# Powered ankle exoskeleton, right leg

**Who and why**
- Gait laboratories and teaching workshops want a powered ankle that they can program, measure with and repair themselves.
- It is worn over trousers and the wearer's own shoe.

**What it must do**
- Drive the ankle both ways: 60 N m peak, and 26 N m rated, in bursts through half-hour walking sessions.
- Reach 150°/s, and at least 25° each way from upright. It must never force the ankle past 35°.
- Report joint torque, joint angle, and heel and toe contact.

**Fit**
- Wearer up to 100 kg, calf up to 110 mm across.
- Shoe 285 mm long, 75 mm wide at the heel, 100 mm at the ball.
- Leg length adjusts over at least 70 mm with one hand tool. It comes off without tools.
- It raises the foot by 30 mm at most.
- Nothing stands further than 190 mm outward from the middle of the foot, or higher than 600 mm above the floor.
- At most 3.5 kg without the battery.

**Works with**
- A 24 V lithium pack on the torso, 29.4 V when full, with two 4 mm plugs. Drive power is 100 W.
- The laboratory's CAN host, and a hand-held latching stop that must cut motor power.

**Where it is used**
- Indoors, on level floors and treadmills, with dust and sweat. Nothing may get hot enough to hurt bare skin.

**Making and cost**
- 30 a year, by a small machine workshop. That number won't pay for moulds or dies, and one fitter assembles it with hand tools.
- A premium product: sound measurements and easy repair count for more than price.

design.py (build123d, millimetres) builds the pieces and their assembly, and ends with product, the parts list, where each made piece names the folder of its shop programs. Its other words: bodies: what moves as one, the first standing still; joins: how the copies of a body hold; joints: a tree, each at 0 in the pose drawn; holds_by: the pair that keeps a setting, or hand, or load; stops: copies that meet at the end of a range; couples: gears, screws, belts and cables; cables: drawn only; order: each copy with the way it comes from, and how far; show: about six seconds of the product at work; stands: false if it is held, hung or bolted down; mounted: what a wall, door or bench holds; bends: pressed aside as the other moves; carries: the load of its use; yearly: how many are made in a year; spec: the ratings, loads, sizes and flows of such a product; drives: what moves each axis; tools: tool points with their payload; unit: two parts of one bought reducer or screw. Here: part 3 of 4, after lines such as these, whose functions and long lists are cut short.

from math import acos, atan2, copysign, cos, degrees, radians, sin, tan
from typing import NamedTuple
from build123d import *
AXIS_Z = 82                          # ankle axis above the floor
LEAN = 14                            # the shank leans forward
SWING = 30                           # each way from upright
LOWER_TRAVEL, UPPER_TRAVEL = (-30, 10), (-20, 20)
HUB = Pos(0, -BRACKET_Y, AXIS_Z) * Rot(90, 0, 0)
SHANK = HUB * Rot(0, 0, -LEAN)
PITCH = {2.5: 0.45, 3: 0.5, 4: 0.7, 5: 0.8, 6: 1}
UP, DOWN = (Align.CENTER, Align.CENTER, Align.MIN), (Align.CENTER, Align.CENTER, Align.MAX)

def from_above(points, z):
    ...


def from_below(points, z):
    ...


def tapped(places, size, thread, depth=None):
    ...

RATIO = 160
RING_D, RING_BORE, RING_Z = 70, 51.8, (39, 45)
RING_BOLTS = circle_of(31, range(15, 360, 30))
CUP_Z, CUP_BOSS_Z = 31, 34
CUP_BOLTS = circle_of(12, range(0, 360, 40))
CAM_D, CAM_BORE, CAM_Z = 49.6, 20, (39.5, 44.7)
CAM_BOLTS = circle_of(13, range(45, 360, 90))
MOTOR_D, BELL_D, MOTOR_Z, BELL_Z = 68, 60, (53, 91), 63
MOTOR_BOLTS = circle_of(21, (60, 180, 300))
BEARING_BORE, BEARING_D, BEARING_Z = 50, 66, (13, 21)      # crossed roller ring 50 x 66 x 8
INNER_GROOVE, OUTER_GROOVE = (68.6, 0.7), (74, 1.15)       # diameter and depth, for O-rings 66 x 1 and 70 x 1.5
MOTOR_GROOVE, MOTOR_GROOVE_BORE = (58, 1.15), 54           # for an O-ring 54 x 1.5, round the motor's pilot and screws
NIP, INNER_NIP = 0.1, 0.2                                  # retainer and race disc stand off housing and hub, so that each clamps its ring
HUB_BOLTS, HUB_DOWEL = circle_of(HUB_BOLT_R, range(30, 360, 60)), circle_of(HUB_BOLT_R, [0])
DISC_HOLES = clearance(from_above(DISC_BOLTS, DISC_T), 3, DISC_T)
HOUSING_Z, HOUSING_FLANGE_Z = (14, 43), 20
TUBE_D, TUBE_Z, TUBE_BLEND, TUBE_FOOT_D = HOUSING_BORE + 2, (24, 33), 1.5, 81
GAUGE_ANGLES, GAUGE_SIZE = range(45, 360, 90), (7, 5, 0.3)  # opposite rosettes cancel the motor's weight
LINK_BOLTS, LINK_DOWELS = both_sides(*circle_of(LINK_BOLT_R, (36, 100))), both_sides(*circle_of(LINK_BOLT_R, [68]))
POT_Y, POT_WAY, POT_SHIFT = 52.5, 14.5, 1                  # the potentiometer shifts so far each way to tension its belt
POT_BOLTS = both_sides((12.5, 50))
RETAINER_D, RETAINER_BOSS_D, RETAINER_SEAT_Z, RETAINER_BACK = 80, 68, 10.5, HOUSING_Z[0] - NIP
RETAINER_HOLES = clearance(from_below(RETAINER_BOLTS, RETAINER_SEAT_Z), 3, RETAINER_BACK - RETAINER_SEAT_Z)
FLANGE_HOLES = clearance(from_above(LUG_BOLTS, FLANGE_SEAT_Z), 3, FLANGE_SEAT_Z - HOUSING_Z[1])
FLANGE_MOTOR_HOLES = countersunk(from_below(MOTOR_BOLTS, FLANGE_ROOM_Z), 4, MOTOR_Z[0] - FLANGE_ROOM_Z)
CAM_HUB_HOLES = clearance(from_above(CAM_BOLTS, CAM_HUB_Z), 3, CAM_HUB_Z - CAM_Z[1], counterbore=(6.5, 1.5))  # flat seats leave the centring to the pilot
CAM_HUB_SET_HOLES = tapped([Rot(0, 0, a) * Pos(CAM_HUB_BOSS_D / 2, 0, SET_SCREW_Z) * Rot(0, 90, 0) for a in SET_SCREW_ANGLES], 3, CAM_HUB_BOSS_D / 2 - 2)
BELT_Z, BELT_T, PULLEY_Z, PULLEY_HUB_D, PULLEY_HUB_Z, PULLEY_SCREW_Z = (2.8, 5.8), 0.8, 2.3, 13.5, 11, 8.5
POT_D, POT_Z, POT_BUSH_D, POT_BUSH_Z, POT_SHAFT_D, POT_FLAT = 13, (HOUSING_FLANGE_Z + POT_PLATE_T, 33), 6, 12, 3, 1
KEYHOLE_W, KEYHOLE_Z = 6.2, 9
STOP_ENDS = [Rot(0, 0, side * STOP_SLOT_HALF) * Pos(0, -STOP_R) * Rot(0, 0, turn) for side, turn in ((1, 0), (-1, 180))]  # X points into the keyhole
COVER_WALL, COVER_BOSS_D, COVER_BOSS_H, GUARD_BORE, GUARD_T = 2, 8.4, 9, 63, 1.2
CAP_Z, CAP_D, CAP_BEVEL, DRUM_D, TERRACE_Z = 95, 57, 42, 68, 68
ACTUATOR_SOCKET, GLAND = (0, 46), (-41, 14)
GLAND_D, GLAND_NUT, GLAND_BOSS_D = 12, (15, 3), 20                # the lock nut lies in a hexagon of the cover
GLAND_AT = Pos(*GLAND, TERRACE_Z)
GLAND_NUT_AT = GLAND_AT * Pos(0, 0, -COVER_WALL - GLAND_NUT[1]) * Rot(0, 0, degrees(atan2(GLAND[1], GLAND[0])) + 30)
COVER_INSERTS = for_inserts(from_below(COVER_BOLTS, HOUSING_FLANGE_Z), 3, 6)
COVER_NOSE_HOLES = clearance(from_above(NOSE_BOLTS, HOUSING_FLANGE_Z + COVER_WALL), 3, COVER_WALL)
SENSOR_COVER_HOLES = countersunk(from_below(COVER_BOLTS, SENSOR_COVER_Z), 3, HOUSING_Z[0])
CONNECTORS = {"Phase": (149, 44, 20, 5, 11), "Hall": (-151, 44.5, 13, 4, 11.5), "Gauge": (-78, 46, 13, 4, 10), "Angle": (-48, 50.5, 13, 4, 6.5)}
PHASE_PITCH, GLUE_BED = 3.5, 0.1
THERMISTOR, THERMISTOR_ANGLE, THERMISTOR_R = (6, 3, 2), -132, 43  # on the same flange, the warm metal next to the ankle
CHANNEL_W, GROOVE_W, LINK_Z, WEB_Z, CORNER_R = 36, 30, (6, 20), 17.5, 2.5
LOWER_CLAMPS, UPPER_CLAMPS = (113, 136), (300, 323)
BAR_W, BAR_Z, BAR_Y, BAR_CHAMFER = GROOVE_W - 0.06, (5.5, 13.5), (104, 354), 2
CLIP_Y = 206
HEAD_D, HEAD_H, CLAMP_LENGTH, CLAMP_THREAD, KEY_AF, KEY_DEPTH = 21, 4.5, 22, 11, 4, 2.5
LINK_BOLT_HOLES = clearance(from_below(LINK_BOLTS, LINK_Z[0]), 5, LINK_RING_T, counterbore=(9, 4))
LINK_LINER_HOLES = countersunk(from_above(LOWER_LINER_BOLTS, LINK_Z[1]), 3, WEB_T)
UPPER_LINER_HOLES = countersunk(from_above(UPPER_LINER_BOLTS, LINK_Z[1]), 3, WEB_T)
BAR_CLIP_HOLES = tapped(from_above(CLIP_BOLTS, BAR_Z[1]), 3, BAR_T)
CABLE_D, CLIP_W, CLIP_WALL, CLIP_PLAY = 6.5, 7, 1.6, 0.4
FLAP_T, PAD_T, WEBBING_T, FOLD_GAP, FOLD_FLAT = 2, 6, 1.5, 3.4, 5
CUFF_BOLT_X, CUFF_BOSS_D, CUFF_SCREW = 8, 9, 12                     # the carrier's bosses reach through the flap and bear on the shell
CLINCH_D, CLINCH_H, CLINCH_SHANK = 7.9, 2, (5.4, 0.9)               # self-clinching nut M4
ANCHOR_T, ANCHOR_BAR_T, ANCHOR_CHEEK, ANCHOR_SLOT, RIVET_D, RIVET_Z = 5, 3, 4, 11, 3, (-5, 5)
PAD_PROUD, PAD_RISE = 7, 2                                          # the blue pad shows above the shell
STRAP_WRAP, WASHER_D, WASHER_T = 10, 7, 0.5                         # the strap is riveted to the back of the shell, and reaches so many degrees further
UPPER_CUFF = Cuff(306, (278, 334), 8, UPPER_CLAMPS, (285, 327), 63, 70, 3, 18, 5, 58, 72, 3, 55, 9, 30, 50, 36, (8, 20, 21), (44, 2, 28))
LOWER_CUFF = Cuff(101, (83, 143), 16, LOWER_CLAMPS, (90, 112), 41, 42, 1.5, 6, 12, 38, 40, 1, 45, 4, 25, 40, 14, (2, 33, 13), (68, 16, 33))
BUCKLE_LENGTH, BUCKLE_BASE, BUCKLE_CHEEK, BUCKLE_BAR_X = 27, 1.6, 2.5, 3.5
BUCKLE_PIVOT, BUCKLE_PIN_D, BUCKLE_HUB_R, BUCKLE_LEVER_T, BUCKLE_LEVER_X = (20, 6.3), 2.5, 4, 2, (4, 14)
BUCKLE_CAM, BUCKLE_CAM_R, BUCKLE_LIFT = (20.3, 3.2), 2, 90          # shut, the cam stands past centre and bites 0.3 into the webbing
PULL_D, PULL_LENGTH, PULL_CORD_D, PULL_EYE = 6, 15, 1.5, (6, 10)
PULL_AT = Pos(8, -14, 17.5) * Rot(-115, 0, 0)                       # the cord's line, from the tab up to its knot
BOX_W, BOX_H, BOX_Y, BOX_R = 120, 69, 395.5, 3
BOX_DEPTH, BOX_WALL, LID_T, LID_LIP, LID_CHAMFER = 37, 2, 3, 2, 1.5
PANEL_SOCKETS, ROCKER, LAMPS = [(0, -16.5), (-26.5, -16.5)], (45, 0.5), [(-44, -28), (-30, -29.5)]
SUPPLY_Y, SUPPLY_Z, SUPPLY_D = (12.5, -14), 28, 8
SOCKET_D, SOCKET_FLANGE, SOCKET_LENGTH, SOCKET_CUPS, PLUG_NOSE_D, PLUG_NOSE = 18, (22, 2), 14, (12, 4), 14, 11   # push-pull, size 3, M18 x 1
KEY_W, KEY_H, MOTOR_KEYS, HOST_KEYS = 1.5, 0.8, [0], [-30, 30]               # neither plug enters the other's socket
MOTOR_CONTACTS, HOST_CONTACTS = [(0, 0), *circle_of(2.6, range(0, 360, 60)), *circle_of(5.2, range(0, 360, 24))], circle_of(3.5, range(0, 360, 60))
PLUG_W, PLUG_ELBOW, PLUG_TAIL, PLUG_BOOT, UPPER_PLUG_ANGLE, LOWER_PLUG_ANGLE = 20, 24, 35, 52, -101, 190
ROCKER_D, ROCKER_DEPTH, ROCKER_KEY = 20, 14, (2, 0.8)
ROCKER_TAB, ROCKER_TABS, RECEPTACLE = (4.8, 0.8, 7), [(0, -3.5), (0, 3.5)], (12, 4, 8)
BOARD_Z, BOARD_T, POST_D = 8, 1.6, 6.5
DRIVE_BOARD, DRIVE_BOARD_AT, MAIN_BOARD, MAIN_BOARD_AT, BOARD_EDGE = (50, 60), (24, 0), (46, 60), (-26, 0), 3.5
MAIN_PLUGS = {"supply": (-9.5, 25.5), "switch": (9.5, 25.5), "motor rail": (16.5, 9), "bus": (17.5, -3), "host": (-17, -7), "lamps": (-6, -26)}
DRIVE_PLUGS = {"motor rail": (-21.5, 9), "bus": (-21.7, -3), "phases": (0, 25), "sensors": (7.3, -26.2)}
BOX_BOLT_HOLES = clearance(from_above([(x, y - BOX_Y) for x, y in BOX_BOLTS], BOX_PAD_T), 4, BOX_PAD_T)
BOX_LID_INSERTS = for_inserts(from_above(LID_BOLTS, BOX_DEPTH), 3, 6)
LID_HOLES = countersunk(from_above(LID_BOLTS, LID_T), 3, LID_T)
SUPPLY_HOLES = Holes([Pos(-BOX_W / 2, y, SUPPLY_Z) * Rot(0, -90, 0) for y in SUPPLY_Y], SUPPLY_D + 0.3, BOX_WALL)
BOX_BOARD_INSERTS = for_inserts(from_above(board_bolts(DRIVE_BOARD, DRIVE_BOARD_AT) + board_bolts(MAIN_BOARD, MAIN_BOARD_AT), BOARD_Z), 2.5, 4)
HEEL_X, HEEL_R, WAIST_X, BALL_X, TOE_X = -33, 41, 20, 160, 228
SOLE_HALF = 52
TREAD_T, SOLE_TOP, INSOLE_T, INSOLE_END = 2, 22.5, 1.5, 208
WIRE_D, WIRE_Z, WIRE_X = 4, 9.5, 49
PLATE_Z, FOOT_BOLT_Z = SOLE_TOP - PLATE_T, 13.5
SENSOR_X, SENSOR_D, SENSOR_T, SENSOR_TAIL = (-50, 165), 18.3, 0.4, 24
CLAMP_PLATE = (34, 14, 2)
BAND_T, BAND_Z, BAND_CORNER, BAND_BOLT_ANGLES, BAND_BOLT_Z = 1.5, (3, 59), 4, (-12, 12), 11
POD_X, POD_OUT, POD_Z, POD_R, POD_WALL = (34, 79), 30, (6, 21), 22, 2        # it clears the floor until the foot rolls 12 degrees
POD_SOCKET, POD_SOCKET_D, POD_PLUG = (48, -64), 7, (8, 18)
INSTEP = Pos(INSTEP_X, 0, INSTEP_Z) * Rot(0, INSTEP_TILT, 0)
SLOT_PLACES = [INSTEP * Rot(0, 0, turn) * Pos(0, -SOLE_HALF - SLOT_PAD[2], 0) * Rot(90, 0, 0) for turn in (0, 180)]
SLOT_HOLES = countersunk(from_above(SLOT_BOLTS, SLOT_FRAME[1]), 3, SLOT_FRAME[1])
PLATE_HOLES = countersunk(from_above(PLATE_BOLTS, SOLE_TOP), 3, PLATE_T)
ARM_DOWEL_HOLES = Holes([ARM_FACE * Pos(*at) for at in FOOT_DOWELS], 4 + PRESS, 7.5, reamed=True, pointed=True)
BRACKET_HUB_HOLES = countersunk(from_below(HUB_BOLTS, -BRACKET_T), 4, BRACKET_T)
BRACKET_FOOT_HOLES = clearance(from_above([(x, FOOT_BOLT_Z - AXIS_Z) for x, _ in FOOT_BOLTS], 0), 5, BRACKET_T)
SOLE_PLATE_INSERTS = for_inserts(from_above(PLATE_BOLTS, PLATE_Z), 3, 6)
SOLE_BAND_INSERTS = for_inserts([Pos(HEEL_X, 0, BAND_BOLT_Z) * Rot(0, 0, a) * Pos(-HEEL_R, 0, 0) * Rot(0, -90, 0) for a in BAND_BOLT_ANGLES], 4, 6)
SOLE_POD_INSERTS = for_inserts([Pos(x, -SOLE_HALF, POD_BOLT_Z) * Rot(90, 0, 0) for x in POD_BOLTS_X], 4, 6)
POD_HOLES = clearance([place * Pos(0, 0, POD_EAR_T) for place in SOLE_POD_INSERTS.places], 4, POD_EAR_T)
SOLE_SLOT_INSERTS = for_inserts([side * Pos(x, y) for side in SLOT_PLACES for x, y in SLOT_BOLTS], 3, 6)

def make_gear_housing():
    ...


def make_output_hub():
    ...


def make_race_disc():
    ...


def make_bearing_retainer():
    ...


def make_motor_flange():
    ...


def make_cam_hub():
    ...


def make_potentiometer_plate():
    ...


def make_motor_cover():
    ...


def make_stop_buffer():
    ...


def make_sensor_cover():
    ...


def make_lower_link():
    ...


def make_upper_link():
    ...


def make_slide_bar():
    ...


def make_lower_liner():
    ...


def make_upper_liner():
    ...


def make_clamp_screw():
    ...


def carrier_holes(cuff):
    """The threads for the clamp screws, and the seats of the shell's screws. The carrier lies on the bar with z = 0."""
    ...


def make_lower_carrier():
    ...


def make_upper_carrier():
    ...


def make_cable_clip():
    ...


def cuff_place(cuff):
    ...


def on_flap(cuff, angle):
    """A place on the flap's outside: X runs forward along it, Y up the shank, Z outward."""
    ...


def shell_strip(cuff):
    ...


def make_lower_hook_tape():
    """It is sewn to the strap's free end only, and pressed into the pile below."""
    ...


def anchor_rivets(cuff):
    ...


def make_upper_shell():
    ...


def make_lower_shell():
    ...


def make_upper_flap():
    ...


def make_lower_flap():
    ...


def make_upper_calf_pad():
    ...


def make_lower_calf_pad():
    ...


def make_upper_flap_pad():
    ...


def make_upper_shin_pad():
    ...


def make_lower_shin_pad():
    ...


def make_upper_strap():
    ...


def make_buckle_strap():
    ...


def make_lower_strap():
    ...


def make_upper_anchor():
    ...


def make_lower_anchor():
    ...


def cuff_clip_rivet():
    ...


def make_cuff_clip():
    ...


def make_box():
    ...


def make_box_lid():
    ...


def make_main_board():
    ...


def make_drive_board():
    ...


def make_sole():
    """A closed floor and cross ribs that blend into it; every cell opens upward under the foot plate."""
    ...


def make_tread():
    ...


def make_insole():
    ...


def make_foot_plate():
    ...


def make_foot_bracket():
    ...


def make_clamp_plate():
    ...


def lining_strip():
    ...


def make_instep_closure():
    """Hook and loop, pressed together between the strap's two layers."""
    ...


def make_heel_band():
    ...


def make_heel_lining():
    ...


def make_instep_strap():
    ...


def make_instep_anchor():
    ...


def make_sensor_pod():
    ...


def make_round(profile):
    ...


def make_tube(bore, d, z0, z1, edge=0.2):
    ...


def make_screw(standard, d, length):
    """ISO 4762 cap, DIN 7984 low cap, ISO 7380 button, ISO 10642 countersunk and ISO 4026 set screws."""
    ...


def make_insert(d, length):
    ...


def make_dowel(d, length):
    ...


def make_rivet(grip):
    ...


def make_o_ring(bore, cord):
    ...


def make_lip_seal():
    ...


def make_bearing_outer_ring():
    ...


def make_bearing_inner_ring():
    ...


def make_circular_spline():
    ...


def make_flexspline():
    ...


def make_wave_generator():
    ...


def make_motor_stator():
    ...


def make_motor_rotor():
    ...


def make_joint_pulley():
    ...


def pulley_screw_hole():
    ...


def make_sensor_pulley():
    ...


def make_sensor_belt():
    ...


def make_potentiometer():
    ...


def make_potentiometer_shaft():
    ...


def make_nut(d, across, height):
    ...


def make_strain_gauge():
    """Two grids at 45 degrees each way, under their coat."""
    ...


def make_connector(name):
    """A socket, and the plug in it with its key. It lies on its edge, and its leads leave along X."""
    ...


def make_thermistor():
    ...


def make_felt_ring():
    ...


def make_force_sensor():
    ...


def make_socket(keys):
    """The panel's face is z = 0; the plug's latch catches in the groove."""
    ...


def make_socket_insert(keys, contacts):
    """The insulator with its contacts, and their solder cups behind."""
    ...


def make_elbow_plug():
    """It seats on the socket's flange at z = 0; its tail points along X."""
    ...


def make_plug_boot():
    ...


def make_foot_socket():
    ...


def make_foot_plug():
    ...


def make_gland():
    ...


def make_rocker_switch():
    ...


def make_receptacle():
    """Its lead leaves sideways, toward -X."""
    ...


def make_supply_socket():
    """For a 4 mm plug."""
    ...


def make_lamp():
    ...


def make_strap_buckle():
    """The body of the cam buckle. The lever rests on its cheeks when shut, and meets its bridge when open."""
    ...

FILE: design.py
def make_buckle_lever():
    gap, (pivot_x, pivot_z), (tip, shoulder) = UPPER_CUFF.strap_w + 1, BUCKLE_PIVOT, BUCKLE_LEVER_X
    top = pivot_z + BUCKLE_HUB_R
    with BuildPart() as lever:
        with BuildSketch(Plane.XZ):
            with Locations(BUCKLE_PIVOT):
                Circle(BUCKLE_HUB_R)
            with Locations(BUCKLE_CAM):
                Circle(BUCKLE_CAM_R)
            with Locations((pivot_x, top)):
                Rectangle(pivot_x - tip, BUCKLE_LEVER_T, align=(Align.MAX, Align.MAX))
        extrude(amount=gap / 2 - 0.2, both=True)
        with Locations((tip, 0, top)):
            Box(shoulder - tip, gap + 2 * BUCKLE_CHEEK, BUCKLE_LEVER_T, align=(Align.MIN, Align.CENTER, Align.MAX))
        with Locations(Pos(pivot_x, 0, pivot_z) * Rot(90, 0, 0)):
            Cylinder(BUCKLE_PIN_D / 2, gap + 2 * BUCKLE_CHEEK)
        with Locations(PULL_AT * Pos(0, 0, PULL_EYE[0])):  # the eye for the pull cord
            Cylinder(CORNER_R, PULL_EYE[1] - PULL_EYE[0], align=UP)
            Box(2 * CORNER_R, 5.4, PULL_EYE[1] - PULL_EYE[0], align=(Align.CENTER, Align.MIN, Align.MIN))
            Cylinder(PULL_CORD_D / 2 + 0.25, PULL_EYE[1] - PULL_EYE[0], align=UP, mode=Mode.SUBTRACT)
    return lever.part


def make_clinch_nut():
    shank, length = CLINCH_SHANK
    return make_round([(2, -length), (shank / 2, -length), (shank / 2, 0), (CLINCH_D / 2, 0), (CLINCH_D / 2, CLINCH_H, 0.2), (2, CLINCH_H)])


def make_pull_cord():
    """The knot, the cord and its moulded tab."""
    cord, knot = PULL_CORD_D / 2, PULL_EYE[1]
    return make_round([(0, knot + 2.5), (1.6, knot + 2.5, 0.7), (1.6, knot), (cord, knot), (cord, 0), (1.5, 0), (PULL_D / 2 - 0.7, 6 - PULL_LENGTH),
                       (PULL_D / 2, 4 - PULL_LENGTH), (PULL_D / 2, -PULL_LENGTH, 1.5), (0, -PULL_LENGTH)])


# ================================================================ where things stand
BOX = SHANK * Pos(0, BOX_Y, LINK_Z[1])
LID = BOX * Pos(0, 0, BOX_DEPTH)
POT = SHANK * Pos(0, POT_Y)
LOWER, UPPER = cuff_place(LOWER_CUFF), cuff_place(UPPER_CUFF)
SOCKETS = [LID * Pos(*PANEL_SOCKETS[0], LID_T) * Rot(0, 0, UPPER_PLUG_ANGLE), SHANK * Pos(*ACTUATOR_SOCKET, TERRACE_Z) * Rot(0, 0, LOWER_PLUG_ANGLE)]
HOST_SOCKET = LID * Pos(*PANEL_SOCKETS[1], LID_T)
PLUGS = [socket * Pos(0, 0, SOCKET_FLANGE[1]) for socket in SOCKETS]
TAILS = [plug * Pos(0, 0, PLUG_ELBOW) * Rot(0, 90, 0) for plug in PLUGS]
BUCKLE = UPPER * on_flap(UPPER_CUFF, 90)
ACROSS_INSTEP = INSTEP * Rot(0, 0, 90) * Rot(90, 0, 0)
CLAMP_PLATE_AT = HUB * Pos(0, FOOT_BOLT_Z - AXIS_Z)
BUFFERS = [SHANK * end * Pos(0, 0, KEYHOLE_Z) for end in STOP_ENDS]
GAUGES = [SHANK * Pos(0, 0, sum(TUBE_Z) / 2) * Rot(0, 0, -angle) for angle in GAUGE_ANGLES]
CONNECTOR_AT = {name: Rot(0, 0, -angle) * Pos(0, radius, HOUSING_FLANGE_Z + GLUE_BED) for name, (angle, radius, *_) in CONNECTORS.items()}
THERMISTOR_AT = Rot(0, 0, -THERMISTOR_ANGLE) * Pos(0, THERMISTOR_R, HOUSING_FLANGE_Z + GLUE_BED)
SLEEVE_LENGTH = 21

# The marker sleeves on the main cable: middle and direction, in the shank's frame.
SLEEVES = [SHANK * Location(Plane(at, z_dir=way)) for at, way in (((-17.5, 306, 86), (-4, -10, 0)), ((-10.5, 245, 24), (5, -10, -2)), ((-66, 34.4, 94), (10, 1.75, 0)))]


def seats(frame, holes, lift=0):
    return [frame * place * Pos(0, 0, lift) for place in holes.places]


def cuff_rivets(cuff):
    return seats(cuff_place(cuff), anchor_rivets(cuff), -anchor_rivets(cuff).counterbore[1])


def cuff_screws(cuff):
    holes = carrier_holes(cuff)[1]
    return seats(SHANK * Pos(0, 0, BAR_Z[0]), holes, -holes.counterbore[1])


def cuff_nuts(cuff):
    return [cuff_place(cuff) * mouth for mouth in shell_strip(cuff).mouths(-1)[:4]]


def strap_washers(cuff):
    return [cuff_place(cuff) * mouth * Pos(0, 0, WEBBING_T) for mouth in shell_strip(cuff).mouths(1)[4:6]]


if __name__ == "__main__":
    cap3x10, cap3x12, cap4x12, low5x10 = make_screw(4762, 3, 10), make_screw(4762, 3, 12), make_screw(4762, 4, 12), make_screw(7984, 5, 10)
    sunk3x6, sunk3x8, sunk3x25 = (make_screw(10642, 3, length) for length in (6, 8, 25))
    sunk4x10, sunk4x16 = make_screw(10642, 4, 10), make_screw(10642, 4, 16)
    button25x5, button3x6, button3x8, button5x20 = make_screw(7380, 2.5, 5), make_screw(7380, 3, 6), make_screw(7380, 3, 8), make_screw(7380, 5, 20)
    button4x6, button4x10, button4x12 = (make_screw(7380, 4, length) for length in (6, 10, CUFF_SCREW))
    grub3x4, dowel, clamp_screw, clinch_nut = make_screw(4026, 3, 4), make_dowel(4, 12), make_clamp_screw(), make_clinch_nut()
    insert25, insert3, insert4 = make_insert(2.5, 4), make_insert(3, 6), make_insert(4, 6)
    anchor_rivet, washer, buffer, receptacle = make_rivet(5.9), make_tube(RIVET_D + 0.2, WASHER_D, 0, WASHER_T, 0.1), make_stop_buffer(), make_receptacle()
    lower_rivet, upper_rivet = (make_rivet(WASHER_T + WEBBING_T + cuff.shell_t) for cuff in (LOWER_CUFF, UPPER_CUFF))
    socket, socket_nut, plug, boot = make_socket(MOTOR_KEYS), make_tube(SOCKET_D, SOCKET_FLANGE[0], -3, 0), make_elbow_plug(), make_plug_boot()
    socket_insert, supply_socket, supply_nut, lamp = make_socket_insert(MOTOR_KEYS, MOTOR_CONTACTS), make_supply_socket(), make_nut(SUPPLY_D, 11, 3), make_lamp()
    sleeve, gauge, force_sensor, instep_anchor = make_tube(CABLE_D + 0.4, CABLE_D + 1.8, -SLEEVE_LENGTH / 2, SLEEVE_LENGTH / 2), make_strain_gauge(), make_force_sensor(), make_instep_anchor()
    assembly = Compound(children=[
        Location() * make_sole(),  # Sole-1
        Location() * make_tread(),  # Tread-1
        Location() * make_foot_plate(),  # Foot plate-1
        Pos(0, 0, SOLE_TOP) * make_insole(),  # Insole-1
        *[place * insert3 for place in SOLE_PLATE_INSERTS.places],  # Plate insert
        *[place * sunk3x8 for place in PLATE_HOLES.places],  # Plate screw
        *[place * Pos(0, 0, -6.5) * dowel for place in ARM_DOWEL_HOLES.places],  # Foot dowel
        *[Pos(x, 0, SOLE_TOP) * Rot(0, 0, -90) * force_sensor for x in SENSOR_X],  # Force sensor
        *[place * insert4 for place in SOLE_BAND_INSERTS.places + SOLE_POD_INSERTS.places],  # Sole insert
        *[place * insert3 for place in SOLE_SLOT_INSERTS.places],  # Anchor insert
        Pos(HEEL_X, 0, sum(BAND_Z) / 2) * make_heel_band(),  # Heel band-1
        Pos(HEEL_X, 0, BAND_Z[1] - lining_strip().width / 2) * make_heel_lining(),  # Heel lining-1
        *[place * button4x6 for place in seats(Location(), SOLE_BAND_INSERTS, BAND_T)],  # Band screw
        *[place * instep_anchor for place in SLOT_PLACES],  # Instep anchor
        *[place * sunk3x8 for side in SLOT_PLACES for place in seats(side, SLOT_HOLES)],  # Anchor screw
        ACROSS_INSTEP * make_instep_strap(),  # Instep strap-1
        ACROSS_INSTEP * make_instep_closure(),  # Instep closure-1
        Location() * make_sensor_pod(),  # Sensor pod-1
        POD_HOLES.places[0] * button4x10,  # Pod screw-1
        POD_HOLES.places[1] * button4x10,  # Pod front screw-1
        Pos(*POD_SOCKET, POD_Z[1]) * make_foot_socket(),  # Foot socket-1
        Pos(*POD_SOCKET, POD_Z[1] - POD_WALL) * make_tube(POD_SOCKET_D, 10, -2, 0),  # Foot socket nut-1
        Pos(*POD_SOCKET, POD_Z[1] + 1) * make_foot_plug(),  # Foot plug-1
        HUB * make_foot_bracket(),  # Foot bracket-1
        CLAMP_PLATE_AT * make_clamp_plate(),  # Clamp plate-1
        *[place * button5x20 for place in seats(HUB, BRACKET_FOOT_HOLES, CLAMP_PLATE[2])],  # Foot screw
        HUB * make_felt_ring(),  # Felt ring-1
        *[place * sunk4x16 for place in seats(HUB, BRACKET_HUB_HOLES)],  # Bracket screw
        HUB * Pos(*HUB_DOWEL[0], -6.5) * dowel,  # Hub dowel-1
        HUB * make_output_hub(),  # Output hub-1
        HUB * make_joint_pulley(),  # Joint pulley-1
        HUB * make_bearing_inner_ring(),  # Bearing inner ring-1
        HUB * Pos(0, 0, BEARING_Z[1]) * make_race_disc(),  # Race disc-1
        *[place * button3x8 for place in seats(HUB * Pos(0, 0, BEARING_Z[1]), DISC_HOLES)],  # Disc screw
        HUB * make_flexspline(),  # Flexspline-1
        *[HUB * place * cap4x12 for place in from_above(CUP_BOLTS, CUP_BOSS_Z)],  # Cup screw
        SHANK * make_gear_housing(),  # Gear housing-1
        SHANK * make_bearing_outer_ring(),  # Bearing outer ring-1
        SHANK * make_bearing_retainer(),  # Bearing retainer-1
        SHANK * make_lip_seal(),  # Lip seal-1
        SHANK * Pos(0, 0, RETAINER_BACK + (NIP + INNER_GROOVE[1]) / 2) * make_o_ring(BEARING_D, 1),  # Retainer O-ring-1
        *[place * cap3x10 for place in seats(SHANK, RETAINER_HOLES)],  # Retainer screw
        SHANK * make_circular_spline(),  # Circular spline-1
        *[SHANK * place * cap3x12 for place in from_above(RING_BOLTS, RING_Z[1])],  # Ring screw
        SHANK * Pos(0, 0, HOUSING_Z[1] - OUTER_GROOVE[1] / 2) * make_o_ring(RING_D, 1.5),  # Flange O-ring-1
        SHANK * make_motor_flange(),  # Motor flange-1
        *[place * cap3x12 for place in seats(SHANK, FLANGE_HOLES)],  # Flange screw
        SHANK * Pos(0, 0, MOTOR_Z[0] - MOTOR_GROOVE[1] / 2) * make_o_ring(MOTOR_GROOVE_BORE, 1.5),  # Motor O-ring-1
        SHANK * make_motor_stator(),  # Motor stator-1
        *[place * sunk4x10 for place in seats(SHANK, FLANGE_MOTOR_HOLES)],  # Motor screw
        SHANK * make_motor_rotor(),  # Motor rotor-1
        SHANK * make_cam_hub(),  # Cam hub-1
        SHANK * make_wave_generator(),  # Wave generator-1
        *[place * button3x6 for place in seats(SHANK, CAM_HUB_HOLES, -CAM_HUB_HOLES.counterbore[1])],  # Cam screw
        *[place * grub3x4 for place in seats(SHANK, CAM_HUB_SET_HOLES)],  # Cam set screw
        POT * make_potentiometer(),  # Potentiometer-1
        POT * make_potentiometer_shaft(),  # Potentiometer shaft-1
        POT * Pos(0, 0, HOUSING_FLANGE_Z - 3) * make_nut(POT_BUSH_D, 10, 3),  # Potentiometer nut-1
        POT * Pos(0, 0, HOUSING_FLANGE_Z) * make_potentiometer_plate(),  # Potentiometer plate-1
        *[SHANK * place * button3x6 for place in from_above(POT_BOLTS, POT_Z[0])],  # Potentiometer screw
        POT * make_sensor_pulley(),  # Sensor pulley-1
        POT * pulley_screw_hole().places[0] * Pos(0, 0, POT_FLAT + 4 - PULLEY_HUB_D / 2) * grub3x4,  # Pulley set screw-1
        SHANK * make_sensor_belt(),  # Sensor belt-1
        SHANK * make_lower_link(),  # Lower link-1
        *[SHANK * Pos(*at, HOUSING_FLANGE_Z - 12) * dowel for at in LINK_DOWELS],  # Link dowel
        *[place * low5x10 for place in seats(SHANK, LINK_BOLT_HOLES, -LINK_BOLT_HOLES.counterbore[1])],  # Link screw
        *[place * buffer for place in BUFFERS],  # Stop buffer
        *[place * gauge for place in GAUGES],  # Strain gauge
        SHANK * THERMISTOR_AT * make_thermistor(),  # Housing thermistor-1
        SHANK * CONNECTOR_AT["Phase"] * make_connector("Phase"),  # Phase connector-1
        SHANK * CONNECTOR_AT["Hall"] * make_connector("Hall"),  # Hall connector-1
        SHANK * CONNECTOR_AT["Gauge"] * make_connector("Gauge"),  # Gauge connector-1
        SHANK * CONNECTOR_AT["Angle"] * make_connector("Angle"),  # Angle connector-1
        SHANK * make_motor_cover(),  # Motor cover-1
        SHANK * make_sensor_cover(),  # Sensor cover-1
        *[place * insert3 for place in seats(SHANK, COVER_INSERTS)],  # Cover insert
        *[place * sunk3x25 for place in seats(SHANK, SENSOR_COVER_HOLES)],  # Cover screw
        *[place * button3x8 for place in seats(SHANK, COVER_NOSE_HOLES)],  # Nose screw
        SHANK * GLAND_AT * make_gland(),  # Gland-1
        SHANK * GLAND_NUT_AT * make_nut(GLAND_D, *GLAND_NUT),  # Gland nut-1
        *[place * socket for place in SOCKETS],  # Socket
        *[place * socket_insert for place in SOCKETS],  # Socket insert
        HOST_SOCKET * make_socket(HOST_KEYS),  # Host socket-1
        HOST_SOCKET * make_socket_insert(HOST_KEYS, HOST_CONTACTS),  # Host insert-1
        *[place * Pos(0, 0, -wall) * socket_nut for place, wall in ((SOCKETS[0], LID_T), (HOST_SOCKET, LID_T), (SOCKETS[1], COVER_WALL))],  # Socket nut
        *[place * plug for place in PLUGS],  # Elbow plug
        *[place * boot for place in TAILS],  # Plug boot
        *[place * sleeve for place in SLEEVES[::2]],  # Blue sleeve
        SLEEVES[1] * sleeve,  # White sleeve-1
        SHANK * Pos(0, 0, BAR_Z[1]) * make_lower_liner(),  # Lower liner-1
        SHANK * Pos(0, 0, BAR_Z[1]) * make_upper_liner(),  # Upper liner-1
        *[place * sunk3x6 for place in seats(SHANK, LINK_LINER_HOLES) + seats(SHANK, UPPER_LINER_HOLES)],  # Liner screw
        SHANK * make_slide_bar(),  # Slide bar-1
        SHANK * make_upper_link(),  # Upper link-1
        *[SHANK * Pos(0, y, LINK_Z[1]) * clamp_screw for y in LOWER_CLAMPS + UPPER_CLAMPS],  # Clamp screw
        SHANK * Pos(0, CLIP_Y, BAR_Z[1]) * make_cable_clip(),  # Cable clip-1
        *[place * button3x6 for place in seats(SHANK, BAR_CLIP_HOLES, CLIP_WALL + 0.4)],  # Clip screw
        SHANK * Pos(0, 0, BAR_Z[0]) * make_lower_carrier(),  # Lower carrier-1
        SHANK * Pos(0, 0, BAR_Z[0]) * make_upper_carrier(),  # Upper carrier-1
        LOWER * make_lower_shell(),  # Lower shell-1
        LOWER * Pos(0, 0, -LOWER_CUFF.flap_drop) * make_lower_flap(),  # Lower flap-1
        LOWER * Pos(0, 0, PAD_RISE) * make_lower_calf_pad(),  # Lower calf pad-1
        LOWER * Pos(0, 0, LOWER_CUFF.shin[1]) * make_lower_shin_pad(),  # Lower shin pad-1
        LOWER * make_lower_hook_tape(),  # Lower hook tape-1
        LOWER * make_lower_strap(),  # Lower strap-1
        LOWER * make_lower_anchor(),  # Lower anchor-1
        LOWER * make_cuff_clip(),  # Cuff clip-1
        LOWER * cuff_clip_rivet().places[0] * make_rivet(3.6),  # Clip rivet-1
        UPPER * make_upper_shell(),  # Upper shell-1
        UPPER * Pos(0, 0, -UPPER_CUFF.flap_drop) * make_upper_flap(),  # Upper flap-1
        UPPER * Pos(0, 0, PAD_RISE) * make_upper_calf_pad(),  # Upper calf pad-1
        UPPER * make_upper_flap_pad(),  # Upper flap pad-1
        UPPER * Pos(0, 0, UPPER_CUFF.shin[1]) * make_upper_shin_pad(),  # Upper shin pad-1
        UPPER * make_buckle_strap(),  # Buckle strap-1
        UPPER * make_upper_strap(),  # Upper strap-1
        UPPER * make_upper_anchor(),  # Upper anchor-1
        BUCKLE * make_strap_buckle(),  # Strap buckle-1
        BUCKLE * make_buckle_lever(),  # Buckle lever-1
        BUCKLE * PULL_AT * make_pull_cord(),  # Pull cord-1
        *[place * button4x12 for place in cuff_screws(LOWER_CUFF) + cuff_screws(UPPER_CUFF)],  # Cuff screw
        *[place * clinch_nut for place in cuff_nuts(LOWER_CUFF) + cuff_nuts(UPPER_CUFF)],  # Cuff nut
        *[place * washer for place in strap_washers(LOWER_CUFF) + strap_washers(UPPER_CUFF)],  # Strap washer
        *[place * Pos(0, 0, WASHER_T) * lower_rivet for place in strap_washers(LOWER_CUFF)],  # Lower strap rivet
        *[place * Pos(0, 0, WASHER_T) * upper_rivet for place in strap_washers(UPPER_CUFF)],  # Upper strap rivet
        *[place * anchor_rivet for place in cuff_rivets(LOWER_CUFF) + cuff_rivets(UPPER_CUFF)],  # Anchor rivet
        BOX * make_box(),  # Box-1
        LID * make_box_lid(),  # Box lid-1
        *[place * button4x10 for place in seats(BOX, BOX_BOLT_HOLES)],  # Box screw
        *[place * insert3 for place in seats(BOX, BOX_LID_INSERTS)],  # Lid insert
        *[place * sunk3x8 for place in seats(LID, LID_HOLES)],  # Lid screw
        *[place * insert25 for place in seats(BOX, BOX_BOARD_INSERTS)],  # Board insert
        *[place * button25x5 for place in seats(BOX, BOX_BOARD_INSERTS, BOARD_T)],  # Board screw
        BOX * Pos(*MAIN_BOARD_AT, BOARD_Z) * make_main_board(),  # Main board-1
        BOX * Pos(*DRIVE_BOARD_AT, BOARD_Z) * make_drive_board(),  # Drive board-1
        LID * Pos(*ROCKER, LID_T) * make_rocker_switch(),  # Rocker switch-1
        *[LID * Pos(*ROCKER, LID_T - ROCKER_DEPTH) * Pos(*at) * receptacle for at in ROCKER_TABS],  # Receptacle
        *[LID * Pos(*at, -1) * lamp for at in LAMPS],  # Lamp
        BOX * SUPPLY_HOLES.places[0] * supply_socket,  # Plus socket-1
        BOX * SUPPLY_HOLES.places[1] * supply_socket,  # Minus socket-1
        *[place * supply_nut for place in seats(BOX, SUPPLY_HOLES, -BOX_WALL - 3)],  # Supply nut
    ])


# ================================================================ the product
def copies(name, first, last=None):
    """Name-1 to Name-first, or Name-first to Name-last."""
    return [f"{name}-{k}" for k in (range(first, last + 1) if last else range(1, first + 1))]


def point(frame, *at):
    return [round(v, 3) for v in (frame * Pos(*at)).position]


def way(frame, *direction):
    return [round(v, 5) for v in ((frame * Pos(*direction)).position - frame.position).normalized()]


def via(body, frame, at, direction):
    return [body, point(frame, *at), way(frame, *direction)]


def along(body, frame, *heights):
    """Points on a frame's Z axis, in the order given."""
    return [via(body, frame, (0, 0, z), (0, 0, heights[-1] - heights[0])) for z in heights]


def wire(d, colour, body, frame, *stations):
    return {"d": d, "finish": f"{colour} plastic", "through": [via(body, frame, *station) for station in stations]}


def on_board(board, plug, dx=0, dy=0):
    at, plugs = {"main": (MAIN_BOARD_AT, MAIN_PLUGS), "drive": (DRIVE_BOARD_AT, DRIVE_PLUGS)}[board]
    return at[0] + plugs[plug][0] + dx, at[1] + plugs[plug][1] + dy, BOARD_Z + BOARD_T


def plugged(board, plug, dx=0, dy=0, height=11):
    """The last stretch of a lead, down through its plug. The plug's own housing isn't drawn"""
    x, y, z = on_board(board, plug, dx, dy)
    return [((x, y, z + height), DOWN_Z), ((x, y, z), DOWN_Z)]


def backward(stations):
    return [(at, tuple(-v for v in direction)) for at, direction in stations[::-1]]


def round_gear(angle, radius, z, turn, rise=0, spread=0):
    """A station on a lead that runs round the gear housing, clockwise (1) or anticlockwise (-1) as seen from the motor's side."""
    s, c = sin(radians(angle)), cos(radians(angle))
    return (radius * s, radius * c, z), (turn * c + spread * s, spread * c - turn * s, rise)


def end_of(name, end, turn, rise=0):
    """Where a lead meets a connector: at its clockwise end (1) or its anticlockwise one (-1), as round_gear counts them."""
    _, _, length, _, height = CONNECTORS[name]
    return point(CONNECTOR_AT[name], end * length / 2, 0, height / 2 + rise), way(CONNECTOR_AT[name], turn, 0, 0)


def into_cups(x, y):
    """The last stretch of a lead, straight up into the actuator's socket."""
    return [((ACTUATOR_SOCKET[0] + x, ACTUATOR_SOCKET[1] + y, ACTUATOR_CUPS_Z - drop), UP_Z) for drop in (3, 0)]


def actuator_lead(d, colour, *stations):
    return wire(d, colour, "shank", SHANK, *stations)


def sole_lead(way_down, side, *dip):
    """From a force sensor down into the sole, through its ribs toward the toes (1) or the heel (-1), and out to the pod's socket."""
    x, y = way_down
    run = [(x + side * 5, WIRE_Z - 1), *dip, (WIRE_X - side * 6, WIRE_Z - 1)]
    return wire(1.2, "grey", "foot", Location(), ((x, y, SOLE_TOP), DOWN_Z), ((x, y, WIRE_Z + 4), DOWN_Z), *[((at, y, z), (side, 0, 0)) for at, z in run],
                ((WIRE_X - side * 0.7, y - 5, WIRE_Z - 1), (0, -1, 0)), ((WIRE_X - side * 0.7, -SOLE_HALF - 1, WIRE_Z), (0, -1, 0)),
                ((POD_SOCKET[0] - side, POD_SOCKET[1], POD_Z[1] - 8), UP_Z))


def made(folder, material, finish, **more):
    return {"folder": folder, "material": material, "finish": finish, **more}


def bought(name, finish=None, grams=None, **more):
    return {"bought": name, **({"finish": finish} if finish else {}), **({"grams": grams} if grams else {}), **more}


def thread(male, d, pitch, start, end):
    return {"male": male, "d": d, "pitch": pitch, "from": list(start), "to": list(end)}


def threads_of(holes):
    return [thread(False, holes.tap, PITCH[holes.tap], point(place), point(place, 0, 0, -holes.thread)) for place in holes.places]


def put(names, direction=None, travel=60, **more):
    return {"put": names if isinstance(names, list) else [names], **({"from": direction, "travel": travel} if direction else {}), **more}


def each(names, places, travel=30):
    """Screws and inserts that come in along their own axes."""
    return [put(name, way(place, 0, 0, 1), travel) for name, place in zip(names, places)]


OUT, IN, ABOVE, BELOW, UP_SHANK = [0, -1, 0], [0, 1, 0], [0, 0, 1], [0, 0, -1], way(SHANK, 0, 1, 0)
AL7075, AL6061, STAINLESS = "aluminium 7075-T6", "aluminium 6061-T6", "stainless steel 304"
BLACK_METAL, BLACK_NYLON, BRIGHT, BLUE, WEBBING = "#262628 anodised", "#29292b plastic", "stainless steel", "#2fa6ea plastic", "#2b2a2e plastic"
GEAR = "strain wave reducer set, short cup, size 20, 160:1"
MOTOR = "flat brushless motor 24 V 100 W with Hall sensors and a 10 kOhm thermistor in its winding, 68 x 38"
BEARING = "crossed roller bearing 50 x 66 x 8"
POTENTIOMETER = "precision potentiometer 10 kOhm, 13 mm, 340 degrees"
SOCKET = "push-pull panel socket, size 3, M18 x 1, one key, 22 contacts, three for 12 A"
HOST = "push-pull panel socket, size 3, M18 x 1, two keys at 60 degrees, 6 contacts"
CAM_BUCKLE = "acetal cam buckle with a lift lever, for 30 mm webbing"
AXIS_AT = point(HUB)


def cuff_steps(side, cuff, k):
    place, pair, four = cuff_place(cuff), (2 * k - 1, 2 * k), (4 * k - 3, 4 * k)
    return [put(f"{side} shell-1"), put(copies("Cuff nut", *four), IN, 10), put(f"{side} flap-1", OUT, 50), put(f"{side} carrier-1", OUT, 20),
            put(copies("Cuff screw", *four), OUT, 30), put(f"{side} anchor-1", way(place * on_flap(cuff, cuff.tongue[2]), 0, 0, 1), 20),
            *each(copies("Anchor rivet", *pair), cuff_rivets(cuff), 15), put(f"{side} strap-1", in_place="threaded"),
            *each(copies("Strap washer", *pair), strap_washers(cuff), 10), *each(copies(f"{side} strap rivet", 2), strap_washers(cuff), 15)]


def cuff_pads(side, *names):
    return [put(f"{side} {name} pad-1", UP_SHANK, 100) for name in names]


def cuff_copies(side, k):
    return [*[f"{side} {name}-1" for name in ("carrier", "shell", "flap", "calf pad", "shin pad", "strap", "anchor")], *copies(f"{side} strap rivet", 2),
            *[copy for name in ("Clamp screw", "Anchor rivet", "Strap washer") for copy in copies(name, 2 * k - 1, 2 * k)],
            *[copy for name in ("Cuff screw", "Cuff nut") for copy in copies(name, 4 * k - 3, 4 * k)]]


DOWN_Z, UP_Z = (0, 0, -1), (0, 0, 1)
CUPS_Z, ACTUATOR_CUPS_Z = (face - SOCKET_LENGTH - SOCKET_CUPS[1] for face in (BOX_DEPTH + LID_T, TERRACE_Z))
TABS_X, TABS_Z, PIN_X = ROCKER[0] + ROCKER_TAB[0] / 2 + 1.5 - RECEPTACLE[0], BOX_DEPTH + LID_T - ROCKER_DEPTH - RECEPTACLE[2] / 2, 15 - BOX_W / 2
PHASES = {1: "yellow", 0: "brown", -1: "orange"}

product = {
    "name": "Powered ankle exoskeleton",
    "yearly": 30,
    "pieces": {
        "Sole": made("sole", "PA12", BLACK_NYLON),
        "Tread": made("tread", "rubber", "black rubber"),
        "Insole": made("insole", "rubber", "black rubber"),
        "Foot plate": made("foot_plate", AL7075, "aluminium"),
        "Heel band": made("heel_band", "aluminium 5052-H32", "aluminium"),
        "Heel lining": made("heel_lining", "rubber", "black rubber"),
        "Instep anchor": made("instep_anchor", AL7075, BLACK_METAL),
        "Instep strap": made("instep_strap", "fabric", WEBBING),
        "Sensor pod": made("sensor_pod", "PA12", BLACK_NYLON),
        "Foot bracket": made("foot_bracket", AL7075, BLACK_METAL),
        "Clamp plate": made("clamp_plate", STAINLESS, BRIGHT),
        "Output hub": made("output_hub", AL7075, "aluminium"),
        "Race disc": made("race_disc", AL7075, "aluminium"),
        "Gear housing": made("gear_housing", AL7075, BLACK_METAL),
        "Bearing retainer": made("bearing_retainer", AL6061, BLACK_METAL),
        "Motor flange": made("motor_flange", AL6061, "aluminium"),
        "Cam hub": made("cam_hub", AL7075, "aluminium"),
        "Potentiometer plate": made("potentiometer_plate", AL7075, "aluminium"),
        "Stop buffer": made("stop_buffer", "rubber", "black rubber"),  # polyurethane, 60 Shore D
        "Motor cover": made("motor_cover", "PA12", "#323234 plastic"),
        "Sensor cover": made("sensor_cover", "PA12", BLACK_NYLON),
        "Lower link": made("lower_link", AL7075, BLACK_METAL),
        "Upper link": made("upper_link", AL7075, BLACK_METAL),
        "Slide bar": made("slide_bar", AL7075, BLACK_METAL),
        "Lower liner": made("lower_liner", AL7075, BLACK_METAL),
        "Upper liner": made("upper_liner", AL7075, BLACK_METAL),
        "Clamp screw": made("clamp_screw", "stainless steel 303", BRIGHT, threads=[thread(True, 6, 1, (0, 0, CLAMP_THREAD - CLAMP_LENGTH), (0, 0, -CLAMP_LENGTH))]),
        "Lower carrier": made("lower_carrier", AL7075, BLACK_METAL, threads=threads_of(carrier_holes(LOWER_CUFF)[0])),
        "Upper carrier": made("upper_carrier", AL7075, BLACK_METAL, threads=threads_of(carrier_holes(UPPER_CUFF)[0])),
        **{f"{side} {name}": made(f"{side} {name}".lower().replace(" ", "_"), material, finish) for side in ("Lower", "Upper") for name, material, finish in (
            ("shell", AL7075, "#45433d anodised"), ("flap", "ABS", BLACK_NYLON), ("calf pad", "foam", BLUE), ("shin pad", "foam", BLUE),
            ("strap", "fabric", WEBBING), ("anchor", "PA12", BLACK_NYLON))},
        "Upper flap pad": made("upper_flap_pad", "foam", BLUE),
        "Buckle strap": made("buckle_strap", "fabric", WEBBING),
        "Cable clip": made("cable_clip", "PA12", BLACK_NYLON),
        "Cuff clip": made("cuff_clip", "PA12", BLACK_NYLON),
        "Box": made("box", "PA12", BLACK_NYLON),
        "Box lid": made("box_lid", "PA12", BLACK_NYLON),
        "Main board": made("main_board", "FR4", "green"),
        "Drive board": made("drive_board", "FR4", "green"),
        "Motor stator": bought(MOTOR, "aluminium", 290, threads=threads_of(tapped(from_below(MOTOR_BOLTS, MOTOR_Z[0]), 4, 7.5))),
        "Motor rotor": bought(MOTOR, "steel", 180),
        "Circular spline": bought(GEAR, "steel", 60),
        "Flexspline": bought(GEAR, "steel", 25),
        "Wave generator": bought(GEAR, "steel", 45, threads=threads_of(tapped(from_above(CAM_BOLTS, CAM_Z[1]), 3, CAM_Z[1] - CAM_Z[0]))),
        "Bearing outer ring": bought(BEARING, "steel", 40),
        "Bearing inner ring": bought(BEARING, "steel", 40),
        "Lip seal": bought("rotary shaft seal 55 x 63 x 5 NBR", "black rubber", 5, material="rubber NBR"),
        "Retainer O-ring": bought("ORING 66x1"),
        "Flange O-ring": bought("ORING 70x1.5"),
        "Motor O-ring": bought("ORING 54x1.5"),
        "Potentiometer": bought(POTENTIOMETER, "#2450a0 plastic", 7, threads=[thread(True, 6, 0.75, (0, 0, POT_Z[0]), (0, 0, POT_BUSH_Z))]),
        "Potentiometer shaft": bought(POTENTIOMETER, "steel", 1.5),
        "Potentiometer nut": bought("ISO4035 M6x0.75"),
        "Joint pulley": bought("timing pulley ring, 2 mm pitch, 80 teeth, bore 44", "aluminium", 4),
        "Sensor pulley": bought("timing pulley, 2 mm pitch, 20 teeth, bore 3", "aluminium", 2, threads=threads_of(pulley_screw_hole())),
        "Sensor belt": bought("timing belt, 2 mm pitch, 212 x 3", "black rubber", 1, material="rubber"),
        "Strain gauge": bought("foil shear rosette 2 x 350 Ohm, with protective coat", "#c8781e plastic"),
        "Housing thermistor": bought("NTC thermistor 10 kOhm, B 3435, flat epoxy case with leads", "black plastic", 0.2),
        "Felt ring": bought("felt sealing ring 46 x 52 x 2.4", "#8a8a84 plastic", 0.3, material="felt"),
        "Phase connector": bought("MR30 keyed plug and socket, 3 x 15 A", "#e8b820 plastic", 2.5),
        **{f"{name} connector": bought(f"keyed wire-to-wire plug and socket, 1.25 mm pitch, {ways} ways", "#eee8d8 plastic", 0.4) for name, ways in (("Hall", 7), ("Gauge", 6), ("Angle", 3))},
        "Force sensor": bought("force sensor, resistive film, 18 mm, 10 kOhm", "#303030 plastic", 0.3, flexible=True),
        "Socket": bought(SOCKET, "nickel", 15, threads=[thread(True, 18, 1, (0, 0, 0), (0, 0, -SOCKET_LENGTH))]),
        "Socket insert": bought(SOCKET, "black plastic", 4),
        "Host socket": bought(HOST, "nickel", 15, threads=[thread(True, 18, 1, (0, 0, 0), (0, 0, -SOCKET_LENGTH))]),
        "Host insert": bought(HOST, "black plastic", 3),
        "Socket nut": bought("ring nut M18 x 1", "nickel", 3, threads=[thread(False, 18, 1, (0, 0, 0), (0, 0, -3))]),
        "Elbow plug": bought("push-pull elbow plug, size 3, one keyway, 22 contacts, three for 12 A", "#ddd8cc paint", 50),
        "Plug boot": bought("bend relief for a 6.5 mm cable", "black rubber", 2, material="rubber"),
        "Foot socket": bought("push-pull panel socket M7 x 0.5, 4 contacts", "black plastic", 2, threads=[thread(True, 7, 0.5, (0, 0, 0), (0, 0, -8))]),
        "Foot socket nut": bought("ring nut M7 x 0.5", "nickel", 0.5, threads=[thread(False, 7, 0.5, (0, 0, 0), (0, 0, -2))]),
        "Foot plug": bought("push-pull plug, 4 contacts", "black plastic", 3),
        "Gland": bought("GLAND M12", "nickel", 10),
        "Gland nut": bought("gland lock nut M12 x 1.5", "nickel", 1.5, threads=[thread(False, GLAND_D, 1.5, (0, 0, 0), (0, 0, GLAND_NUT[1]))]),
        "Rocker switch": bought("round rocker switch, 20 mm, 24 V 16 A", "black plastic", 5),
        "Receptacle": bought("insulated flag receptacle 4.8 x 0.8, 16 A", "#c8402e plastic", 0.7),
        "Plus socket": bought("4 mm panel socket, 32 A, red", "#c8402e plastic", 4, threads=[thread(True, 8, 0.75, (0, 0, 0), (0, 0, -11))]),
        "Minus socket": bought("4 mm panel socket, 32 A, blue", "#5a64b4 plastic", 4, threads=[thread(True, 8, 0.75, (0, 0, 0), (0, 0, -11))]),
        "Supply nut": bought("panel nut M8 x 0.75", "nickel", 1, threads=[thread(False, 8, 0.75, (0, 0, 0), (0, 0, 3))]),
        "Lamp": bought("LED 3", "#b08a5a plastic"),

        "Blue sleeve": bought("heat-shrink cable marker sleeve, blue", "#6cc4f0 plastic", 0.4),
        "White sleeve": bought("heat-shrink cable marker sleeve, white", "white plastic", 0.4),
        "Lower hook tape": bought("sew-on hook tape, 25 mm, cut to length", WEBBING, 1.2, material="fabric"),
        "Strap buckle": bought(CAM_BUCKLE, "black plastic", 4, material="acetal (POM)"),
        "Buckle lever": bought(CAM_BUCKLE, "black plastic", 3, material="acetal (POM)"),
        "Instep closure": bought("sew-on hook and loop tapes, 50 mm, cut to length", WEBBING, 2, material="fabric"),
        "Pull cord": bought("pull cord, 1.5 mm, with a moulded tab", "black plastic", 0.5),
        **{name: bought("hardened dowel pin ISO 8734, 4 m6 x 12", "steel", 1.2, material="bearing steel 100Cr6") for name in ("Hub dowel", "Link dowel", "Foot dowel")},
        "Link screw": bought("low head cap screw DIN 7984, M5 x 10", "blackened steel", 2.3, threads=[thread(True, 5, PITCH[5], (0, 0, 0), (0, 0, -10))]),
        **{name: bought(size) for name, size in (
            ("Sole insert", "INSERT M4x6"), ("Plate insert", "INSERT M3x6"), ("Anchor insert", "INSERT M3x6"), ("Cover insert", "INSERT M3x6"), ("Lid insert", "INSERT M3x6"),
            ("Board insert", "INSERT M2.5x4"), ("Cuff nut", "CLINCH M4"))},
        # Bright screws are A2-70, black cap screws 12.9 and the other black ones 10.9. All but the four clamp screws are set with thread locker,
        # which also seals the gear ring's threads.
        **{name: bought(size, BRIGHT) for name, size in (
            ("Plate screw", "ISO10642 M3x8"), ("Band screw", "ISO7380 M4x6"), ("Pod screw", "ISO7380 M4x10"), ("Nose screw", "ISO7380 M3x8"),
            ("Liner screw", "ISO10642 M3x6"), ("Cuff screw", "ISO7380 M4x12"), ("Box screw", "ISO7380 M4x10"), ("Board screw", "ISO7380 M2.5x5"))},
        **{name: bought(size, "blackened steel") for name, size in (
            ("Anchor screw", "ISO10642 M3x8"), ("Foot screw", "ISO7380 M5x20"), ("Bracket screw", "ISO10642 M4x16"), ("Cup screw", "ISO4762 M4x12"), ("Disc screw", "ISO7380 M3x8"),
            ("Retainer screw", "ISO4762 M3x10"), ("Ring screw", "ISO4762 M3x12"), ("Flange screw", "ISO4762 M3x12"), ("Motor screw", "ISO10642 M4x10"), ("Cam screw", "ISO7380 M3x6"),
            ("Cam set screw", "ISO4026 M3x4"), ("Pulley set screw", "ISO4026 M3x4"), ("Potentiometer screw", "ISO7380 M3x6"), ("Cover screw", "ISO10642 M3x25"),
            ("Clip screw", "ISO7380 M3x6"), ("Lid screw", "ISO10642 M3x8"), ("Anchor rivet", "RIVET 3x5.9"), ("Clip rivet", "RIVET 3x3.6"),
            ("Lower strap rivet", "RIVET 3x3.5"), ("Upper strap rivet", "RIVET 3x5"), ("Strap washer", "ISO7089 M3"), ("Pod front screw", "ISO7380 M4x10"))},
    },
    "bodies": {
        "foot": ["Sole-1"],
        "shank": ["Gear housing-1", "Bearing outer ring-1", "Bearing retainer-1", "Lip seal-1", "Retainer O-ring-1", *copies("Retainer screw", 6), "Circular spline-1",
                  *copies("Ring screw", 12), "Flange O-ring-1", "Motor flange-1", *copies("Flange screw", 6), "Motor O-ring-1", "Motor stator-1", *copies("Motor screw", 3), "Potentiometer-1",
                  "Potentiometer nut-1", "Potentiometer plate-1", *copies("Potentiometer screw", 2), "Sensor belt-1", "Lower link-1", *copies("Link dowel", 2), *copies("Link screw", 4),
                  *copies("Stop buffer", 2), *copies("Strain gauge", 4), *[f"{name} connector-1" for name in CONNECTORS], "Motor cover-1", "Sensor cover-1", *copies("Cover insert", 4),
                  *copies("Cover screw", 4), *copies("Nose screw", 4), "Gland-1", "Gland nut-1", "Socket-2", "Socket insert-2", "Socket nut-3", "Elbow plug-2", "Plug boot-2",
                  "Housing thermistor-1", "Blue sleeve-2", "Lower liner-1", *copies("Liner screw", 4)],
        "rotor": ["Motor rotor-1", "Cam hub-1", "Wave generator-1", *copies("Cam screw", 4), *copies("Cam set screw", 2)],
        "sensor shaft": ["Potentiometer shaft-1", "Sensor pulley-1", "Pulley set screw-1"],
        "bar": ["Slide bar-1", "Cable clip-1", *copies("Clip screw", 2), "White sleeve-1", "Cuff clip-1", "Clip rivet-1", "Lower hook tape-1", *cuff_copies("Lower", 1)],
        "top": ["Upper link-1", "Upper liner-1", *copies("Liner screw", 5, 10), *cuff_copies("Upper", 2), "Upper flap pad-1", "Buckle strap-1", "Strap buckle-1", "Box-1", "Box lid-1",
                *copies("Box screw", 2), *copies("Lid insert", 4), *copies("Lid screw", 4), *copies("Board insert", 8), *copies("Board screw", 8), "Main board-1",
                "Drive board-1", "Rocker switch-1", *copies("Receptacle", 2), *copies("Lamp", 2), "Plus socket-1", "Minus socket-1", *copies("Supply nut", 2),
                "Socket-1", "Socket insert-1", "Host socket-1", "Host insert-1", *copies("Socket nut", 2), "Elbow plug-1", "Plug boot-1", "Blue sleeve-1"],
        "buckle lever": ["Buckle lever-1", "Pull cord-1"],
    },
    "joins": [
        ["Tread-1", "Sole-1", "glue"], ["Insole-1", "Foot plate-1", "glue"], ["Insole-1", "Sole-1", "glue"],
        ["Heel band-1", "Sole-1", "glue"], ["Heel lining-1", "Heel band-1", "glue"], ["Joint pulley-1", "Output hub-1", "glue"], ["Felt ring-1", "Foot bracket-1", "glue"],
        *[[sensor, "Foot plate-1", "glue"] for sensor in copies("Force sensor", 2)],
        *[[gauge, "Gear housing-1", "glue"] for gauge in copies("Strain gauge", 4)],
        *[[f"{name} connector-1", "Gear housing-1", "glue"] for name in CONNECTORS], ["Housing thermistor-1", "Gear housing-1", "glue"],
        *[[buffer, "Lower link-1", "glue"] for buffer in copies("Stop buffer", 2)],
        *[[lamp, "Box lid-1", "glue"] for lamp in copies("Lamp", 2)],
        # The inserts are knurled and melted in
        *[[insert, "Sole-1", "press"] for insert in copies("Sole insert", 4) + copies("Plate insert", 6) + copies("Anchor insert", 4)],
        *[[insert, "Motor cover-1", "press"] for insert in copies("Cover insert", 4)],
        *[[insert, "Box-1", "press"] for insert in copies("Lid insert", 4) + copies("Board insert", 8)],
        *[[nut, "Lower shell-1" if k < 4 else "Upper shell-1", "press"] for k, nut in enumerate(copies("Cuff nut", 8))],
        *[[dowel, "Gear housing-1", "press"] for dowel in copies("Link dowel", 2)], ["Hub dowel-1", "Output hub-1", "press"],
        *[[dowel, "Foot plate-1", "press"] for dowel in copies("Foot dowel", 2)],
        # The lip seal is sold oversize and the receptacles are sprung; they are drawn as fitted
        ["Lip seal-1", "Bearing retainer-1", "press"], *[[receptacle, "Rocker switch-1", "press"] for receptacle in copies("Receptacle", 2)],
        ["Elbow plug-1", "Socket-1", "snap"], ["Elbow plug-2", "Socket-2", "snap"], ["Foot plug-1", "Foot socket-1", "snap"], ["Rocker switch-1", "Box lid-1", "snap"],
        # Each boot is stretched over its plug's collet nut
        ["Plug boot-1", "Elbow plug-1", "glue"], ["Plug boot-2", "Elbow plug-2", "glue"],
        # The strap's near end is wound round the anchor's bar and box-stitched to itself.
        ["Instep strap-1", "Instep anchor-1", "tie"],
        # This loop is stitched shut round both bars; its layers are drawn apart
        ["Buckle strap-1", "Upper anchor-1", "sew"], ["Buckle strap-1", "Strap buckle-1", "sew"],
        ["Pull cord-1", "Buckle lever-1", "tie"],
        # The instep's hook tape is sewn to one layer of its strap and the loop tape to the other; the pair is drawn as one
        ["Instep closure-1", "Instep strap-1", "sew"], ["Lower hook tape-1", "Lower strap-1", "sew"],
        ["Lower calf pad-1", "Lower shell-1", "glue"], ["Upper calf pad-1", "Upper shell-1", "glue"], ["Upper flap pad-1", "Upper flap-1", "glue"],
        # Each shin pad is fast on the anchor's side only; the strap that is pulled slides over it.
        ["Lower shin pad-1", "Lower flap-1", "glue"], ["Upper shin pad-1", "Buckle strap-1", "sew"],
    ],
    "joints": [
        {"name": "ankle", "type": "hinge", "on": "foot", "moves": "shank", "at": AXIS_AT, "axis": IN, "range": [-SWING - LEAN, SWING - LEAN]},
        {"name": "motor", "type": "hinge", "on": "shank", "moves": "rotor", "at": AXIS_AT, "axis": IN},
        {"name": "angle sensor", "type": "hinge", "on": "shank", "moves": "sensor shaft", "at": point(POT), "axis": IN},
        {"name": "lower slide", "type": "slide", "on": "shank", "moves": "bar", "at": point(SHANK, 0, LOWER_CLAMPS[0], BAR_Z[1]), "axis": UP_SHANK,
         "range": list(LOWER_TRAVEL), "holds_by": ["Clamp screw-1", "Lower link-1"]},
        {"name": "upper slide", "type": "slide", "on": "bar", "moves": "top", "at": point(SHANK, 0, UPPER_CLAMPS[0], BAR_Z[1]), "axis": UP_SHANK,
         "range": list(UPPER_TRAVEL), "holds_by": ["Upper carrier-1", "Slide bar-1"]},
        {"name": "buckle", "type": "hinge", "on": "top", "moves": "buckle lever", "at": point(BUCKLE, BUCKLE_PIVOT[0], 0, BUCKLE_PIVOT[1]), "axis": way(BUCKLE, 0, 1, 0),
         "range": [0, BUCKLE_LIFT], "holds_by": ["Buckle lever-1", "Upper strap-1"]},
    ],
    "stops": [
        *[{"joint": "ankle", "at": end - LEAN, "between": ["Lower link-1", "Foot bracket-1"]} for end in (SWING, -SWING)],
        *[{"joint": "buckle", "at": end, "between": ["Buckle lever-1", "Strap buckle-1"]} for end in (0, BUCKLE_LIFT)],
        *[{"joint": "lower slide", "at": end, "between": [screw, "Lower link-1"]} for end, screw in zip(LOWER_TRAVEL, copies("Clamp screw", 2))],
        *[{"joint": "upper slide", "at": end, "between": [screw, "Slide bar-1"]} for end, screw in zip(UPPER_TRAVEL, copies("Clamp screw", 3, 4))],
    ],
    "bends": [[buffer, "Foot bracket-1"] for buffer in copies("Stop buffer", 2)],
    "couples": [
        {"follows": "motor", "drive": "ankle", "ratio": RATIO, "between": ["Wave generator-1", "Flexspline-1"], "unit": True},
        # The belt is open; the big pulley stands while the shank turns round it, and that reverses the sense, 4 to 1
        {"follows": "angle sensor", "drive": "ankle", "between": ["Sensor pulley-1", "Joint pulley-1"], "belt": "Sensor belt-1", "crossed": True},
    ],
    # 0.22 N m x 160 x 75% = 26 N m; the 10 A limit gives 0.5 N m x 160 x 75% = 60 N m; 4000 rpm / 160 = 150 degrees a second.
    "drives": [{"joint": "ankle", "by": ["Motor stator-1", "Motor rotor-1"], "rated": 26, "peak": 60, "speed": 150, "brake": False}],
    "tools": [{"on": "Upper carrier-1", "at": point(UPPER, 0, UPPER_CUFF.back_flat / 2, 0), "payload_kg": 8}],
